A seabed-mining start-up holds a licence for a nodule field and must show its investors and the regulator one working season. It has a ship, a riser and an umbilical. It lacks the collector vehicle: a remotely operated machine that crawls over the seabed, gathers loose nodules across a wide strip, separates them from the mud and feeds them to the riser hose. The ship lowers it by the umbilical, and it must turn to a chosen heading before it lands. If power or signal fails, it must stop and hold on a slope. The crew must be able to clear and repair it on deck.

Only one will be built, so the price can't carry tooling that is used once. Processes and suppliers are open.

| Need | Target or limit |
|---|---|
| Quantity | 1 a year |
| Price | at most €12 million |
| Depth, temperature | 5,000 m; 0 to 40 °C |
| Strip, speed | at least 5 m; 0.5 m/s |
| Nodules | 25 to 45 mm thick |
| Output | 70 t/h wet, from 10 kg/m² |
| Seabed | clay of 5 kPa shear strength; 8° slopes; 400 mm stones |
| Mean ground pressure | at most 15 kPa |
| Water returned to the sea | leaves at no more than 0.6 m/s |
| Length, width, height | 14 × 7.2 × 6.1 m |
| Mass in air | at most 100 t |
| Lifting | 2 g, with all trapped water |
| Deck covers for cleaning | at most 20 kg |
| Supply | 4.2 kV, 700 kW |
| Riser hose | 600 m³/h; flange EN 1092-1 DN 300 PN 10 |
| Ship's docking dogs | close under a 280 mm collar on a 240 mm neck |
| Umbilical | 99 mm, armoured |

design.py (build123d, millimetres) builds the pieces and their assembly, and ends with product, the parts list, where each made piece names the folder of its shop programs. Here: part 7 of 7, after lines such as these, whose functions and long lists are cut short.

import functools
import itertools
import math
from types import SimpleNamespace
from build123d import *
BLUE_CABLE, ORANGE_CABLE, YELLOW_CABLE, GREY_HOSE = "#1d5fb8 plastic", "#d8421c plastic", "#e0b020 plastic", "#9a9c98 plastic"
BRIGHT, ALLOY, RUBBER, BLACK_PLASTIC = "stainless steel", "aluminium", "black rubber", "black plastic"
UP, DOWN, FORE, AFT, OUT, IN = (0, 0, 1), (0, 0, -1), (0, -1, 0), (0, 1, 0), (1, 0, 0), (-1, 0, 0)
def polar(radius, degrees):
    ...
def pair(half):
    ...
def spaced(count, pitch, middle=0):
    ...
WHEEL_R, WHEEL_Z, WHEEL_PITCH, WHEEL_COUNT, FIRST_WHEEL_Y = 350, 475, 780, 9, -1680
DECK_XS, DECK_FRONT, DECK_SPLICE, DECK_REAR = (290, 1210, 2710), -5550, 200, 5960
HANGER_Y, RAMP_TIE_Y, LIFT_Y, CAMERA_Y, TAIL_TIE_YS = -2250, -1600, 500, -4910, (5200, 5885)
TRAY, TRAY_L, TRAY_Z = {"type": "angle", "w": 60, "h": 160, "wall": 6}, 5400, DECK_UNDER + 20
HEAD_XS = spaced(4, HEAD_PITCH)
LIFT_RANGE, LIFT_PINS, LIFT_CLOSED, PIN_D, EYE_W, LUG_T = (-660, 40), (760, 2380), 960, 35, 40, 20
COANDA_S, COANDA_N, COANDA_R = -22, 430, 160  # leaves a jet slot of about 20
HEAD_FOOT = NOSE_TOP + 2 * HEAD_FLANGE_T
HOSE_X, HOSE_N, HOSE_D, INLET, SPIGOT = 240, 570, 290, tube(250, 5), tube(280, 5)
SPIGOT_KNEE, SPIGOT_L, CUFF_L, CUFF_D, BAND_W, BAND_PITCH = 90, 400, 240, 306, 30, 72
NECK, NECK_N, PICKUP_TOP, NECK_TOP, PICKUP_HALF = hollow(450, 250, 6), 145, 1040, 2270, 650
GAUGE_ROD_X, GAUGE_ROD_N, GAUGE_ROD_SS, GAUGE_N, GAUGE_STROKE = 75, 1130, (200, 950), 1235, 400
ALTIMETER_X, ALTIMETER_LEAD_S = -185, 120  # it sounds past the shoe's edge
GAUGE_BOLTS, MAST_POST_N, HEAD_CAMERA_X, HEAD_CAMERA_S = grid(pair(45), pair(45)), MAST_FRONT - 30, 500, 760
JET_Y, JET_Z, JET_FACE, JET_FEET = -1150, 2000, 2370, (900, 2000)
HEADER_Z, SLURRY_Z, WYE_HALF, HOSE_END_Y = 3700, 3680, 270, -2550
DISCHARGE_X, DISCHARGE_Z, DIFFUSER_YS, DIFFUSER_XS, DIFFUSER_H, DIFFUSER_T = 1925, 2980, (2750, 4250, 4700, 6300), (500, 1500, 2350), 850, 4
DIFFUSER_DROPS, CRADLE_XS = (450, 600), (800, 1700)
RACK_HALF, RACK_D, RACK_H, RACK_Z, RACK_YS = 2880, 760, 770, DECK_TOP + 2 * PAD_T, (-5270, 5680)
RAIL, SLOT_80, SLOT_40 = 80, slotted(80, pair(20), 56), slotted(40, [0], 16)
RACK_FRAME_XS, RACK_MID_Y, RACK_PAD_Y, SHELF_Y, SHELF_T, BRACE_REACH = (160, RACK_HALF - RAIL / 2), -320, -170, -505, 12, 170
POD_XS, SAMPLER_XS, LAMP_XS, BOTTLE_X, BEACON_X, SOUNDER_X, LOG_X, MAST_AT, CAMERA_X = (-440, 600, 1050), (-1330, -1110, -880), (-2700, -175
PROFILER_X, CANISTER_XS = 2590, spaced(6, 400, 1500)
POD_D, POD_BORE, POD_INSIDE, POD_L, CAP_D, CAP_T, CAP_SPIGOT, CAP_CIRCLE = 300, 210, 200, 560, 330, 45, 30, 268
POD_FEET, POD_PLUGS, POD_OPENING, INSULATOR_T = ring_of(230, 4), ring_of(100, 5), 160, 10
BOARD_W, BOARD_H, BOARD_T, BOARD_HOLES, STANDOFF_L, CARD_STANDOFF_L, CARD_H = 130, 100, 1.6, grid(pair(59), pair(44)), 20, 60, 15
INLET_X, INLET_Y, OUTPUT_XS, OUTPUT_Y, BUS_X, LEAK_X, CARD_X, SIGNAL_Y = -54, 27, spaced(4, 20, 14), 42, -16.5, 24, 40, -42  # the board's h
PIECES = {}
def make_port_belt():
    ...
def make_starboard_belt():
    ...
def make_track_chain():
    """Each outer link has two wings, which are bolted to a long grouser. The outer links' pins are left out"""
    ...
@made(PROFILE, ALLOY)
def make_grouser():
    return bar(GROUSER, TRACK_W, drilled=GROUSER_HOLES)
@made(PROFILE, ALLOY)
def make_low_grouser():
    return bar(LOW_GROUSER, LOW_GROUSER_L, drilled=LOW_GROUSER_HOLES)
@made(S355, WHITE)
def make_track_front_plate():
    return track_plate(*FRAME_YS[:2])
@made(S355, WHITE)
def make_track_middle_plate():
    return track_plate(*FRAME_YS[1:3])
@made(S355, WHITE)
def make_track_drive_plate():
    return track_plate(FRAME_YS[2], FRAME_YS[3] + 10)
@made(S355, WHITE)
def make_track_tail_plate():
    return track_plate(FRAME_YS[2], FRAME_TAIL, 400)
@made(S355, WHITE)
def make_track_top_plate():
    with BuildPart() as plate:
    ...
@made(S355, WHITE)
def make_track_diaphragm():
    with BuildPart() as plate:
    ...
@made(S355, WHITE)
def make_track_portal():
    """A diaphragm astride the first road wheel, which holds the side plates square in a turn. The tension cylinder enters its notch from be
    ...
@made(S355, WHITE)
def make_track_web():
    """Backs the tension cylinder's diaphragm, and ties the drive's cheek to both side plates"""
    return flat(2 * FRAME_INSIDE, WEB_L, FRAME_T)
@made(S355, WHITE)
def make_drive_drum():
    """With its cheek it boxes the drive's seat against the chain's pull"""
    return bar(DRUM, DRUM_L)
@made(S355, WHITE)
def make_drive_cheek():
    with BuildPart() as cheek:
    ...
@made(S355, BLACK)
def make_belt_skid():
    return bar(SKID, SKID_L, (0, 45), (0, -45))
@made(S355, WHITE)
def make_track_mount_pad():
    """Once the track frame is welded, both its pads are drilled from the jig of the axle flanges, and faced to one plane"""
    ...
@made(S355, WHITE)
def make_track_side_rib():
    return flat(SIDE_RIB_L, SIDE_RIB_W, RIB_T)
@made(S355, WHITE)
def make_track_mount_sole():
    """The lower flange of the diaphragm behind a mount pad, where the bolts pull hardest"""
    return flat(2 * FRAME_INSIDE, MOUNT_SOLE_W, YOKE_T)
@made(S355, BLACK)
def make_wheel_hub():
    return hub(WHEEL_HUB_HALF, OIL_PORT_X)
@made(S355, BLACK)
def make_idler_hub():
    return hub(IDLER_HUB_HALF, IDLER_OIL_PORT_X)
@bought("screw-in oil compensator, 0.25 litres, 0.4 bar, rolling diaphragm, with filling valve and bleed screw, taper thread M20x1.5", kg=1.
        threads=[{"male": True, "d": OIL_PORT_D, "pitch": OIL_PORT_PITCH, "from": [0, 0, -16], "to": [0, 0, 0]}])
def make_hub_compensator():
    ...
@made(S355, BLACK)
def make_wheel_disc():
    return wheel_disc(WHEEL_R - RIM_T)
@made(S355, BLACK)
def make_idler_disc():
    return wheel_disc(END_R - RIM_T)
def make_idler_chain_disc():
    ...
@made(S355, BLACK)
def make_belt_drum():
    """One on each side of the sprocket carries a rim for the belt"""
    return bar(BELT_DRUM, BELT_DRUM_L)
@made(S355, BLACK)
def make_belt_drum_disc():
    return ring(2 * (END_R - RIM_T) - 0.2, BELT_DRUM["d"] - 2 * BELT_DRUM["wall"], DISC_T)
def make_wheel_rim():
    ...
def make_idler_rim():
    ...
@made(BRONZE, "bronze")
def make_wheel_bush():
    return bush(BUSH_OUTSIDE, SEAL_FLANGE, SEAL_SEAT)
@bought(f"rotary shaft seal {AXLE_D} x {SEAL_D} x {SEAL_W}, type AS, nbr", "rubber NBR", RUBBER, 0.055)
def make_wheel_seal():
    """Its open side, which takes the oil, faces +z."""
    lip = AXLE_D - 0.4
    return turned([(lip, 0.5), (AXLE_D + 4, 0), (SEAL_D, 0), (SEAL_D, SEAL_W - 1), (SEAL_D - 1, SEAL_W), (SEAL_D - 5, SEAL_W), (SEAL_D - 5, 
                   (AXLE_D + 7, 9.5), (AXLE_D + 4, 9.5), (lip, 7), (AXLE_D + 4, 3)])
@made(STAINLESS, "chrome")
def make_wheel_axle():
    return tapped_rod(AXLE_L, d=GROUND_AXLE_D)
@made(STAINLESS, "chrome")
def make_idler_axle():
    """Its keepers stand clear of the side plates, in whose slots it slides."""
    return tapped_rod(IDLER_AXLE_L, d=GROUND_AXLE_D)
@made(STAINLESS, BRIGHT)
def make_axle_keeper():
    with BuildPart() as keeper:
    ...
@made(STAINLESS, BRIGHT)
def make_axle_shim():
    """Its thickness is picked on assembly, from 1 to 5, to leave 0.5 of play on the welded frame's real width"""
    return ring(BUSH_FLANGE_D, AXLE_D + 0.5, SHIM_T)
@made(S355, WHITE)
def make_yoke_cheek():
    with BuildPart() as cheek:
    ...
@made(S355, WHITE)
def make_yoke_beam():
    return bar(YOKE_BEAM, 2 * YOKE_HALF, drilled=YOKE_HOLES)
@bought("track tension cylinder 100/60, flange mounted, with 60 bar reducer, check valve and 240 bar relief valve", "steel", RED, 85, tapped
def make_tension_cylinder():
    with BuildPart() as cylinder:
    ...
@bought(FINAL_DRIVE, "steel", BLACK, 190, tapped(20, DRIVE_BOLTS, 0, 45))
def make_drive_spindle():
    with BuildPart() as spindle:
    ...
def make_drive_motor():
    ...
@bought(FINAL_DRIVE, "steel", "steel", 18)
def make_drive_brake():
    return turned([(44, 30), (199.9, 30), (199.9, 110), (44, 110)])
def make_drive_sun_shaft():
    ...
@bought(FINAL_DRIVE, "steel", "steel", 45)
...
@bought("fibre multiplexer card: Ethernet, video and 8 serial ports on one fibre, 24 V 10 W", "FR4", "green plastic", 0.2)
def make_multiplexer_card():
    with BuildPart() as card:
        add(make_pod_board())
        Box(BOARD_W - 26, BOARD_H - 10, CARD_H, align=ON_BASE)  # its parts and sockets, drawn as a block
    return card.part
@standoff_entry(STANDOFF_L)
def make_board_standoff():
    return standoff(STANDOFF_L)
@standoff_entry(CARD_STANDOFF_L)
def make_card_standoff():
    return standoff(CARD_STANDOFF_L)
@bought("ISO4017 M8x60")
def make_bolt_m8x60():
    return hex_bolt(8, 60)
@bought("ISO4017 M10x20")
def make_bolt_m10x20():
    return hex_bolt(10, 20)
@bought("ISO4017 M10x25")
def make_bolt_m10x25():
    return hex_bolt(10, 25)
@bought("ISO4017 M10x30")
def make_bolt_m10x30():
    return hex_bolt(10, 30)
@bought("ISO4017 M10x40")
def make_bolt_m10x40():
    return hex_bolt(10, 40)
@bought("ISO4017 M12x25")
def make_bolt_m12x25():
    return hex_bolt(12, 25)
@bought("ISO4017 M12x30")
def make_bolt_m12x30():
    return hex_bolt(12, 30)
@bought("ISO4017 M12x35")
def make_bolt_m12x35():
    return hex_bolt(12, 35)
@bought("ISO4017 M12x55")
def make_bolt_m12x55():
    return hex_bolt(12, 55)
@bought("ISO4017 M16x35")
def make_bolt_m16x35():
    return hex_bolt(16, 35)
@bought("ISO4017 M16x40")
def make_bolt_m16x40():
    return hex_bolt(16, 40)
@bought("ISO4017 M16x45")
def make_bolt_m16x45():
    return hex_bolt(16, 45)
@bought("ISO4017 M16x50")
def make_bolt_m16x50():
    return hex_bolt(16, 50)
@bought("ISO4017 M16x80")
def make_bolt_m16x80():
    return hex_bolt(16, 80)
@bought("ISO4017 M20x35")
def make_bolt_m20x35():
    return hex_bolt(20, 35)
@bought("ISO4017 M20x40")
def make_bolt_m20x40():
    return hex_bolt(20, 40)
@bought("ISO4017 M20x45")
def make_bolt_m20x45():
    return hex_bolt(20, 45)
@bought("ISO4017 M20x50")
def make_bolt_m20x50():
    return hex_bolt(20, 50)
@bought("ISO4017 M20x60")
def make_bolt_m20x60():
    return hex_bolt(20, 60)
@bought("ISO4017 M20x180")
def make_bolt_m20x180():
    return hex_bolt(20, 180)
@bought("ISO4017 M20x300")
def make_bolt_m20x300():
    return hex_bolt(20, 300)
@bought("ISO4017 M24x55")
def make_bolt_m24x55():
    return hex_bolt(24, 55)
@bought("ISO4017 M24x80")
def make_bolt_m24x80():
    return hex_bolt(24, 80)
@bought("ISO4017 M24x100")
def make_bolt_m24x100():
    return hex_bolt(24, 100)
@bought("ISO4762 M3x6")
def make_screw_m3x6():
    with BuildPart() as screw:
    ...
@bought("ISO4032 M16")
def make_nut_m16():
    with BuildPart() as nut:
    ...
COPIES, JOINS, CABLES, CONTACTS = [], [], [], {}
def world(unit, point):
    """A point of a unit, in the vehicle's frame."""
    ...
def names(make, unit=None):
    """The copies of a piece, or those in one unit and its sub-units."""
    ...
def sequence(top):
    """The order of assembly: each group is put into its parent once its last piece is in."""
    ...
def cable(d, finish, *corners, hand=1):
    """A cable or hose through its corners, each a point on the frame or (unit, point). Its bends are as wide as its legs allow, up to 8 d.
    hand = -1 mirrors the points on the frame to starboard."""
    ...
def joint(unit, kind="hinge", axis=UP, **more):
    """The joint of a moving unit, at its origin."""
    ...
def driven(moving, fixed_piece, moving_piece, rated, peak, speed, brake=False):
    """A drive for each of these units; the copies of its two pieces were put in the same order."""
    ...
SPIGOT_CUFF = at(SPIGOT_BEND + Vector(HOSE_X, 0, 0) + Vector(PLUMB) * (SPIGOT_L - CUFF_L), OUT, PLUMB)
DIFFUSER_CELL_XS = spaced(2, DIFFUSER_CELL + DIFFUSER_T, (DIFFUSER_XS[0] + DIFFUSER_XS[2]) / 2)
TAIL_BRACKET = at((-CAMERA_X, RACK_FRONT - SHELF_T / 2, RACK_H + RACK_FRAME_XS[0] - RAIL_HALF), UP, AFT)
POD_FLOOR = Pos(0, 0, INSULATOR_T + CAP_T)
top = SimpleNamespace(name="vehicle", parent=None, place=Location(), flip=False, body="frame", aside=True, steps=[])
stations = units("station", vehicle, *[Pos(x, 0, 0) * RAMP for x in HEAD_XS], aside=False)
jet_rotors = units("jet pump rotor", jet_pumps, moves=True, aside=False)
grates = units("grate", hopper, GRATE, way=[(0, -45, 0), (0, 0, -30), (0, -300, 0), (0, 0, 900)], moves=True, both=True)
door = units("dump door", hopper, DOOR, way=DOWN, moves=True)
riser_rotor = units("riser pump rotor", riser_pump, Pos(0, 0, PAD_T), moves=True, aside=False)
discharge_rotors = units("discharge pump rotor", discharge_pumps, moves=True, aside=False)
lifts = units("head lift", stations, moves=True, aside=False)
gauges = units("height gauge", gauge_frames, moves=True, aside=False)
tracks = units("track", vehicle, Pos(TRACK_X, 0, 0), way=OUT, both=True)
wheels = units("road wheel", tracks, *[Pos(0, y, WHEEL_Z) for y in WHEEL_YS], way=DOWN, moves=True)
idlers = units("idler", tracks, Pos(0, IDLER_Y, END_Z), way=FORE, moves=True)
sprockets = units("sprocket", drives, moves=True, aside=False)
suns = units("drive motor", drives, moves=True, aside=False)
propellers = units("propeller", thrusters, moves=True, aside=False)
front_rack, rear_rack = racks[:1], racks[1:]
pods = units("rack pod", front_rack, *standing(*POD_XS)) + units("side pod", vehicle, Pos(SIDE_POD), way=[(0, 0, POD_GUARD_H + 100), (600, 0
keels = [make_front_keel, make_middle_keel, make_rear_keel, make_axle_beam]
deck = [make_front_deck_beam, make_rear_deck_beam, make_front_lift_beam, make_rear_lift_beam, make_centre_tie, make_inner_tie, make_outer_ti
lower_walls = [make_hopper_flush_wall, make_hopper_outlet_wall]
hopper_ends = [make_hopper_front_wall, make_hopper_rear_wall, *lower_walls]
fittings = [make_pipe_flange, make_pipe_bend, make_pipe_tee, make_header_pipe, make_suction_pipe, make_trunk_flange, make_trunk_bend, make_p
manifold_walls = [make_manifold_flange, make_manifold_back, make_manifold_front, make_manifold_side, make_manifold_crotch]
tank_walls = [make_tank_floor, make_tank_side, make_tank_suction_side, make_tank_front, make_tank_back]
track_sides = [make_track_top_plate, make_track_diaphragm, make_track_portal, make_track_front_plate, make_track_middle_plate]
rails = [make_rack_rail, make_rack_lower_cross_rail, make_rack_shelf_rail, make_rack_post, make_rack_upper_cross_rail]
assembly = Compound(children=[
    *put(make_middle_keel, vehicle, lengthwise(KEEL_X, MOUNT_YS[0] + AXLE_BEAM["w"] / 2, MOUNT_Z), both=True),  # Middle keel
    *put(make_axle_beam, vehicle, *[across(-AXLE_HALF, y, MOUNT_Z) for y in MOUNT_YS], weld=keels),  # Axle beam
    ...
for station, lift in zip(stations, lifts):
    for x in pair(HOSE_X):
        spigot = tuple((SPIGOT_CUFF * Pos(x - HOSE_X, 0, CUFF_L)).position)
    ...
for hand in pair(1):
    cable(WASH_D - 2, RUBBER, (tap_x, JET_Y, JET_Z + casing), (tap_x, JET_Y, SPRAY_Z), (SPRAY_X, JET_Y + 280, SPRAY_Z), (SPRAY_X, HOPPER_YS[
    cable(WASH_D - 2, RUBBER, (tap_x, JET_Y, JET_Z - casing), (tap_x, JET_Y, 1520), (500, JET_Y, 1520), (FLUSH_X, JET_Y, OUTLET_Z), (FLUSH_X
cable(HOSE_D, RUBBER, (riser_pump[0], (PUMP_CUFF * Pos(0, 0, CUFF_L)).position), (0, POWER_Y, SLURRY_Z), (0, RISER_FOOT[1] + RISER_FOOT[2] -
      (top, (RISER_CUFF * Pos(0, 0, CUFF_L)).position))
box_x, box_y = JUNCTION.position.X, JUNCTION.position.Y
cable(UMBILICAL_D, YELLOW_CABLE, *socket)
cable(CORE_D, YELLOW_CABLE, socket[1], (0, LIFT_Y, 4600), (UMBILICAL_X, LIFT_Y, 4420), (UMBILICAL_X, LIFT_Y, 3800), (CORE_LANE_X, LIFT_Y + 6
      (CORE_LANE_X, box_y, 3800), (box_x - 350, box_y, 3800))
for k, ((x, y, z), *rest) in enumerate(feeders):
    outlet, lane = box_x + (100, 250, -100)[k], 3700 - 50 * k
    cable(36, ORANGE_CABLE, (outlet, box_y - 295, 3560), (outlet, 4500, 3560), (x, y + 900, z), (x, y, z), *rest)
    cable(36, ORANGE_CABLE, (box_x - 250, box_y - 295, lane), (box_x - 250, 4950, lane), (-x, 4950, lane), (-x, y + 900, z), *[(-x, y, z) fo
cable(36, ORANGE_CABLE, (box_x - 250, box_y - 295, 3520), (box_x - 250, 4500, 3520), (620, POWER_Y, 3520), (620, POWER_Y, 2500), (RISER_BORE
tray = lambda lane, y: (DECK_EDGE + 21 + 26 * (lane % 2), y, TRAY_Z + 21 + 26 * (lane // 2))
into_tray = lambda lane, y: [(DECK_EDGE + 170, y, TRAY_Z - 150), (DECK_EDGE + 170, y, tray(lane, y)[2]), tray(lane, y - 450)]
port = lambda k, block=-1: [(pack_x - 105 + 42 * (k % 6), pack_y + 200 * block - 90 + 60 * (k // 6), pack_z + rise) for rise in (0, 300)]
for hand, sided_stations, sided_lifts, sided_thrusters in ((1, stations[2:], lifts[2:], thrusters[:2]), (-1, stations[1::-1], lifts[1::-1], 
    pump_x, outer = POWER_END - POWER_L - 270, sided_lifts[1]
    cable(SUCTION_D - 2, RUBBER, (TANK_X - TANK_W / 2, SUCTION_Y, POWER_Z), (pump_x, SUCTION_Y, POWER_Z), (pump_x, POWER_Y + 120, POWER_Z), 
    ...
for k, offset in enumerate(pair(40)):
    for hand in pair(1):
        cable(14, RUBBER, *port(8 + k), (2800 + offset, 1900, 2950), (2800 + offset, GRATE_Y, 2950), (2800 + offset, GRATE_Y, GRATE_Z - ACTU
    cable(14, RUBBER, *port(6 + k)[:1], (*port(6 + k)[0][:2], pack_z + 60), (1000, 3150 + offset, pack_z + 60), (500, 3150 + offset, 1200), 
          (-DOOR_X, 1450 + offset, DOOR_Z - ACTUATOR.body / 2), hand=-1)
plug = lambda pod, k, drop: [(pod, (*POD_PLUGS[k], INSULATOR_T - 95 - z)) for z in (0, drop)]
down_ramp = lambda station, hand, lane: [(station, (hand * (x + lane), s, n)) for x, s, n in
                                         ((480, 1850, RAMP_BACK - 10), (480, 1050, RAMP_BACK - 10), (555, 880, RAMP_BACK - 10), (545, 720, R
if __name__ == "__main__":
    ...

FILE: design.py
    for hand, pod in zip((1, -1), pods[3:]):
        feed = [(box_x, box_y + 295, 3800), (box_x, 5990, 3800), (box_x + hand * 250, 5990, 4060), (hand * 2950, 5990, 4060), (hand * 2950, 5700, TRAY_Z + 100)]  # clear of the thrusters' wash
        lead = lambda lane, *ys: [(hand * x, y, z) for x, y, z in (tray(lane, y) for y in ys)]
        drop = lambda k: [(hand * 2950, -1800 - 40 * k, 3900), (hand * 2950, -1800 - 40 * k, 2300 - 40 * k), *plug(pod, k, 200 + 40 * k)[::-1]]
        cable(22, BLUE_CABLE, *feed, *lead(4, 5300, -1450), *drop(0))
        cable(22, BLUE_CABLE, *[(hand * x, y, z) for x, y, z in port(9, 1) + into_tray(5, 3850)], *lead(5, -1500), *drop(1))
        # The altimeter's cable runs down behind the ramp, crosses to the head at the middle of the lift's stroke, and has a loop for the gauge's stroke
        station, lift, gauge = stations[::3][hand > 0], lifts[::3][hand > 0], gauges[hand > 0]
        cable(12, BLUE_CABLE, *plug(pod, 2, 200), *down_ramp(station, hand, 0),
              *[(lift, (hand * x, s, n)) for x, s, n in ((600, 1000, 600), (540, 1000, 910), (280, 220, 900), (300, 560, 1030))],
              *[(gauge, (x, s, n)) for x, s, n in ((hand * 290, 320, 1160), (hand * 290, ALTIMETER_LEAD_S, 980), (ALTIMETER_X, ALTIMETER_LEAD_S, 980),
                                                   (ALTIMETER_X, ALTIMETER_LEAD_S, GAUGE_ROD_N - 45))])
        for lane, target in ((6, pods[1 if hand > 0 else 0]), (7, pods[2 if hand > 0 else 0])):
            shift = 26 * (lane - 6)
            coil = [(-1950 + polar(150, 90 - 60 * k)[0], DECK_FRONT - 135 - 4 * k, 3826 + polar(150, 90 - 60 * k)[1]) for k in range(13)] if hand < 0 and lane == 7 else []
            cable(22, BLUE_CABLE, *[(x, y, z - 26 * (lane - 5)) for x, y, z in feed[:-1]], (hand * 2950, 5700, TRAY_Z + 126 + shift), *lead(lane, 5300, -5400),
                  (hand * (2880 + shift), DECK_FRONT - 150, 3950 + shift), *coil, (hand * 1500, DECK_FRONT - 130, 3950 + shift),
                  (world(target, (hand * 300, 0, 0))[0], RACK_YS[0] + SHELF_Y, 3950 + shift), *plug(target, 0, 220 - shift)[::-1])
    # In each pod, leads run from the connectors round the board's edge: power to the board's headers, data and the fibre to the card above it.
    # The card has its supply and a serial line from the board, and the leak probe lies on the base
    for pod, board in zip(pods, [copy for copy in COPIES if copy.make is make_pod_board]):
        on_board = lambda x, y, z: tuple((board.place * Pos(x, y, BOARD_T + z)).position)
        beside = lambda x, y: (x - 30, y) if x == INLET_X else (x, math.copysign(BOARD_H / 2 + 20, y))
        arch = lambda x, y, foot, height: [on_board(*beside(x, y), foot), on_board(*beside(x, y), height + 28), on_board(x, y, height + 28), on_board(x, y, height)]
        headers = [(INLET_X, INLET_Y, 12), *[(x, OUTPUT_Y, 12) for x in OUTPUT_XS]]
        ports = [(x, SIGNAL_Y, CARD_STANDOFF_L + CARD_H) for x in spaced(len(POD_PLUGS), 15, -15)]
        for (plug_x, plug_y), *ends in zip(POD_PLUGS, headers, ports):
            for aside, (x, y, height) in zip(pair(2), ends):
                root = [(pod, (plug_x + aside, plug_y, z)) for z in (INSULATOR_T + 18, POD_FLOOR.position.Z + CAP_SPIGOT + STANDOFF_L / 2)]
                cable(3, BLUE_CABLE, *root, *arch(x, y, -BOARD_T - STANDOFF_L / 2, height))
        for x in (BUS_X, CARD_X):
            cable(3, BLUE_CABLE, on_board(x, SIGNAL_Y, 7), on_board(x, SIGNAL_Y, CARD_STANDOFF_L))
        cable(3, BLUE_CABLE, *arch(LEAK_X, SIGNAL_Y, -BOARD_T - STANDOFF_L, 7))
    cable(12, ORANGE_CABLE, (box_x + 200, box_y + 295, 3650), (box_x + 200, 6030, 3650), (box_x + 200, 6030, 3960), (2300, 6030, 3960), (2300, 6200, 4060), (2300, 6200, 4850), (2220, 6380, 5080),
          (rear_rack[0], tuple((TAIL_BRACKET * Pos(0, 60, SHELF_T + 14)).position)))
    rack = front_rack[0]
    cable(12, RUBBER, *plug(pods[3], 3, 230), *down_ramp(stations[-1], 1, 14), (lifts[-1], (640, 960, 620)), (lifts[-1], (HEAD_CAMERA_X, HEAD_CAMERA_S + 14, MAST_POST_N - 250)),
          (lifts[-1], (HEAD_CAMERA_X, HEAD_CAMERA_S + 14, MAST_POST_N - 60)))
    # Each instrument's place on the rack, its pod, and its socket there; the samplers share one, and so does each pair of lamps
    above = [(BOTTLE_X, 0, 1), *[(x, 0, 2) for x in SAMPLER_XS], (BEACON_X, 1, 4), (SOUNDER_X, 2, 1), (MAST_AT, 2, 2), (CAMERA_X, 2, 3), (PROFILER_X, 2, 4)]
    below = [(x, int(x > 0), 3, 20, 25) for x in LAMP_XS] + [(LOG_X, 1, 1, 85, 0), (0, 0, 4, 35, -150)]
    for k, (x, home, socket) in enumerate(above):
        lane, sag = -385 + 13 * (k % 4), 150 + 45 * (k % 5)
        bight = [(rack, (POD_XS[home] - 170 + 12 * k, -430, z)) for z in (RAIL + INSULATOR_T - 95 - sag, -60)]
        start = plug(pods[home], socket, sag) + bight + [(rack, (POD_XS[home] + math.copysign(300, x), lane, -60)), (rack, (x, lane, -60)), (rack, (x, -230, -60))]
        reach = {MAST_AT: (RAIL + MAST_H + 24, RAIL + 80 - RACK_D), CAMERA_X: (RACK_H + 24, RACK_FRONT + RAIL + 60)}.get(x, (RAIL + 14 + INSULATOR_T * (x == BOTTLE_X), SHELF_Y + 60))
        cable(12, (BLUE_CABLE, ORANGE_CABLE, YELLOW_CABLE, RUBBER)[k % 4], *start, (rack, (x, -230, reach[0] + 60)), (rack, (x, reach[1] + 90, reach[0])), (rack, (x, reach[1], reach[0])))
    for k, (x, home, socket, radius, z) in enumerate(below):
        toward = math.copysign(1, POD_XS[home] - x)
        behind = [(rack, (x + toward * 330, *((-392, -75) if x <= LOG_X else (SHELF_Y, -260))))] * (x != 0)
        cable(12, (ORANGE_CABLE, GREY_HOSE)[k % 2], *plug(pods[home], socket, 130 + 25 * k), *behind, (rack, (x + toward * (radius + 110), SHELF_Y, z)),
              (rack, (x + toward * radius, SHELF_Y, z)))
    cable(14, RUBBER, *plug(pods[1], 2, 450), (130, -5450, 3700), (0, CAMERA_Y - 200, 3620), (0, CAMERA_Y - 60, 3620))

    rotors = jet_rotors + discharge_rotors + riser_rotor
    end_wheels = wheels[::WHEEL_COUNT] + wheels[WHEEL_COUNT - 1::WHEEL_COUNT]  # the belts wrap these, and the others only roll on them
    run, middle_wheels = 1500, [wheel for wheel in wheels if wheel.name not in [end.name for end in end_wheels]]
    one = lambda make, unit: names(make, unit)[0]
    each = lambda moving, value: {unit.name: value for unit in moving}
    # Sea water: from each jet pump to its hose ends, from each head's spigot to its jet slot, and from each head's mouth to a diffuser
    flows = [{"of": "sea water", "bar": 1, "bore": 200, "in": [hand * (JET_FACE - JET_L + 10), JET_Y + 150, JET_Z], "out": [hand * (x + HOSE_X), HOSE_END_Y + 10, HEADER_Z]}
             for hand in pair(1) for x in HEAD_XS[2:]]
    for lift in lifts:
        mouth = world(lift, (0, HEAD_FOOT + 20, NECK_N))
        flows += [{"of": "sea water", "bar": 1, "bore": 15, "in": world(lift, (SPIGOT_CUFF * Pos(0, 0, CUFF_L - 10)).position), "out": world(lift, (0, COANDA_S - COANDA_R - 12, COANDA_N + 40))},
                  {"of": "sea water", "bar": 0.3, "bore": 100, "in": mouth, "out": [math.copysign(DIFFUSER_CELL_XS[1], mouth[0]), DIFFUSER_YS[3] - 10, DISCHARGE_Z - DIFFUSER_DROPS[1]]}]
    product = {
        "name": "Deep-sea nodule collector, tracked subsea mining vehicle",
        "yearly": 1,

        "pieces": PIECES,
        "bodies": {body: [copy.name for copy in COPIES if copy.unit.body == body] for body in dict.fromkeys(copy.unit.body for copy in COPIES)},
        "joins": JOINS,
        "joints": [joint(unit, axis=OUT) | {"axis": OUT} for unit in wheels + idlers + sprockets + suns]
        + [joint(unit, "slide", AFT, range=LIFT_RANGE) for unit in lifts]
        + [joint(unit, "slide", AFT, range=(-GAUGE_STROKE, 0)) for unit in gauges]
        + [joint(grate, range=(0, 70)) | {"axis": IN} for grate in grates] + [joint(door[0], axis=DOWN, range=(0, 80))]
        + [joint(unit) for unit in rotors + propellers],
        "stops": [{"joint": unit.name, "at": end, "between": [rod, barrel]}
                  for moving, ends, rods, barrels in ((lifts, LIFT_RANGE, make_lift_cylinder_rod, make_lift_cylinder_barrel),
                                                      (gauges, (-GAUGE_STROKE, 0), make_gauge_cylinder_rod, make_gauge_cylinder_barrel))
                  for unit, rod, barrel in zip(moving, names(rods), names(barrels)) for end in ends]
        + [{"joint": grate.name, "at": 0, "between": [one(make_grate_bar, grate), sill]} for grate, sill in zip(grates, names(make_grate_sill))],
        "couples": [{"follows": sun.name, "drive": sprocket.name, "ratio": -45, "between": [one(make_drive_sun_shaft, sun), one(make_drive_hub, sprocket)], "unit": True}
                    for sun, sprocket in zip(suns, sprockets)]
        + [{"follows": idler.name, "drive": sprocket.name, "between": [one(make_idler_chain_disc, idler), one(make_sprocket, sprocket)], "belt": one(make_track_chain, track)}
           for track, idler, sprocket in zip(tracks, idlers, sprockets)]
        + [{"follows": wheel.name, "drive": idler.name, "between": [one(make_wheel_rim, wheel), one(make_idler_rim, idler)], "belt": one(make_starboard_belt if track.flip else make_port_belt, track)}
           for track, idler in zip(tracks, idlers) for wheel in end_wheels if wheel.parent is track],
        # It runs on its bands, and not on the sprockets that drive them
        "rolls": {"along": FORE, "wheels": [[sprocket.name, one(make_sprocket, sprocket)] for sprocket in sprockets]},
        # Only the track motors have a brake; cylinders and actuators are held by their valves
        "drives": [{"joint": sprocket.name, "by": [one(make_drive_motor, track), one(make_drive_sun_shaft, track)], "rated": 25000, "peak": 32000, "speed": 140, "brake": True}
                   for track, sprocket in zip(tracks, sprockets)]
        + driven(lifts, make_lift_cylinder_barrel, make_lift_cylinder_rod, 40000, 60000, 100, True)
        + driven(gauges, make_gauge_cylinder_barrel, make_gauge_cylinder_rod, 8000, 9000, 100, True)
        + driven(grates, make_grate_actuator_body, make_grate_actuator_shaft, 5800, 8000, 30, True)
        + driven(door, make_door_actuator_body, make_door_actuator_shaft, 5800, 8000, 30, True)
        + driven(jet_rotors, make_jet_pump_casing, make_jet_pump_rotor, 580, 870, 8880)
        + driven(discharge_rotors, make_discharge_pump_casing, make_discharge_pump_rotor, 710, 1060, 4440)
        + driven(riser_rotor, make_riser_pump_casing, make_riser_pump_rotor, 580, 870, 8880)
        + driven(propellers, make_thruster_motor, make_thruster_propeller, 320, 400, 7200),
        # A head carries no load but the nodules on their way up its duct
        "tools": [{"on": one(make_coanda_plate, lift), "at": world(lift, (0, COANDA_S - COANDA_R, COANDA_N)), "payload_kg": 100} for lift in lifts],
        "spec": {"size": [12530, 6470, 5490], "grams": 80e6, "depth_m": 5000, "volts": 4200, "watts": 700000, "ip": 68, "use": "subsea, salt water", "celsius": [0, 40], "flows": flows,
                 "mates": [["Riser flange-1", "PCD 400"]]},
        # Rails. 4.2 kV, 120 A, from the ship's breaker through the umbilical to the junction box, whose contactors feed by orange cables:
        #   2 power units (27 A each), 2 jet pumps (15 A each), 2 discharge pumps (9 A each), the riser pump (15 A).
        #   Each of these cables lies in an oil-filled hose, through which the box's compensators reach the motor. Its three cores and earth core are drawn as one
        # Oil, 250 bar, 2 x 340 l/min: each power unit feeds its side's valve pack, which returns through the filter to the tank. Its 9 valves work by pairs of hoses
        #   the track motor with its brake, 2 thrusters, a grate, and the dump door (starboard; spare to port); at 180 bar 2 lift cylinders; and through their own reducers the gauge cylinder and the tensioner.
        #   The leads of the encoders and level sensors, and the motors' case drains, run with these hoses, and are not drawn
        # 24 V, 60 A, from the junction box's transformer by blue cables, each behind its own 15 A breaker, to the board in each of the 5 pods.
        #   Each board has a 10 A fuse, four switched outputs of 48 W with a 3 A fuse each, and a 1 A fuse for its controller and the multiplexer card:
        #   a side pod feeds its valve pack, whose driver works the valves and reads that side's encoders, and its gauge's altimeter; the port one also the head's camera;
        #   the rack pods, from starboard: navigation unit, samplers, two lamps, multibeam sonar; log, pan-and-tilt camera, two lamps, transponder; scanning sonar, flasher, camera, profiler.
        #   The tail transponder has its own cable from the junction box.
        # Data: each blue cable holds a fibre, spliced in the junction box to one of the umbilical's, from the control computer on the ship to the pod's multiplexer card.
        #   From the card, the board and each of the four sockets have a line of their own: RS-485, Ethernet or video.
        # Stop: the button is on the ship and opens the breaker; without signal the valves centre and the spring brakes close.
        # Stones: when the front multibeam sonar shows a large one, the control computer stops the tracks and raises the heads.
        "cables": CABLES,
        # Each band is laid round its wheels open, and closed by a joining link that is not drawn
        "order": sequence(top),
        "show": [
            {"move": each(propellers, 1080), "seconds": 1},
            {"move": each(lifts, -620) | each(gauges, -330), "seconds": 1.5},
            {"move": {"roll": run} | each(middle_wheels, round(math.degrees(run / WHEEL_R))) | each(rotors, 1440) | each(lifts[1::2], -520), "seconds": 2.5, "steady": True},
            {"move": each(lifts, 0) | each(gauges, 0) | each(grates, 60) | each(door, 70), "seconds": 1.5},
            {"move": each(grates + door, 0), "seconds": 0.7},
        ],
    }
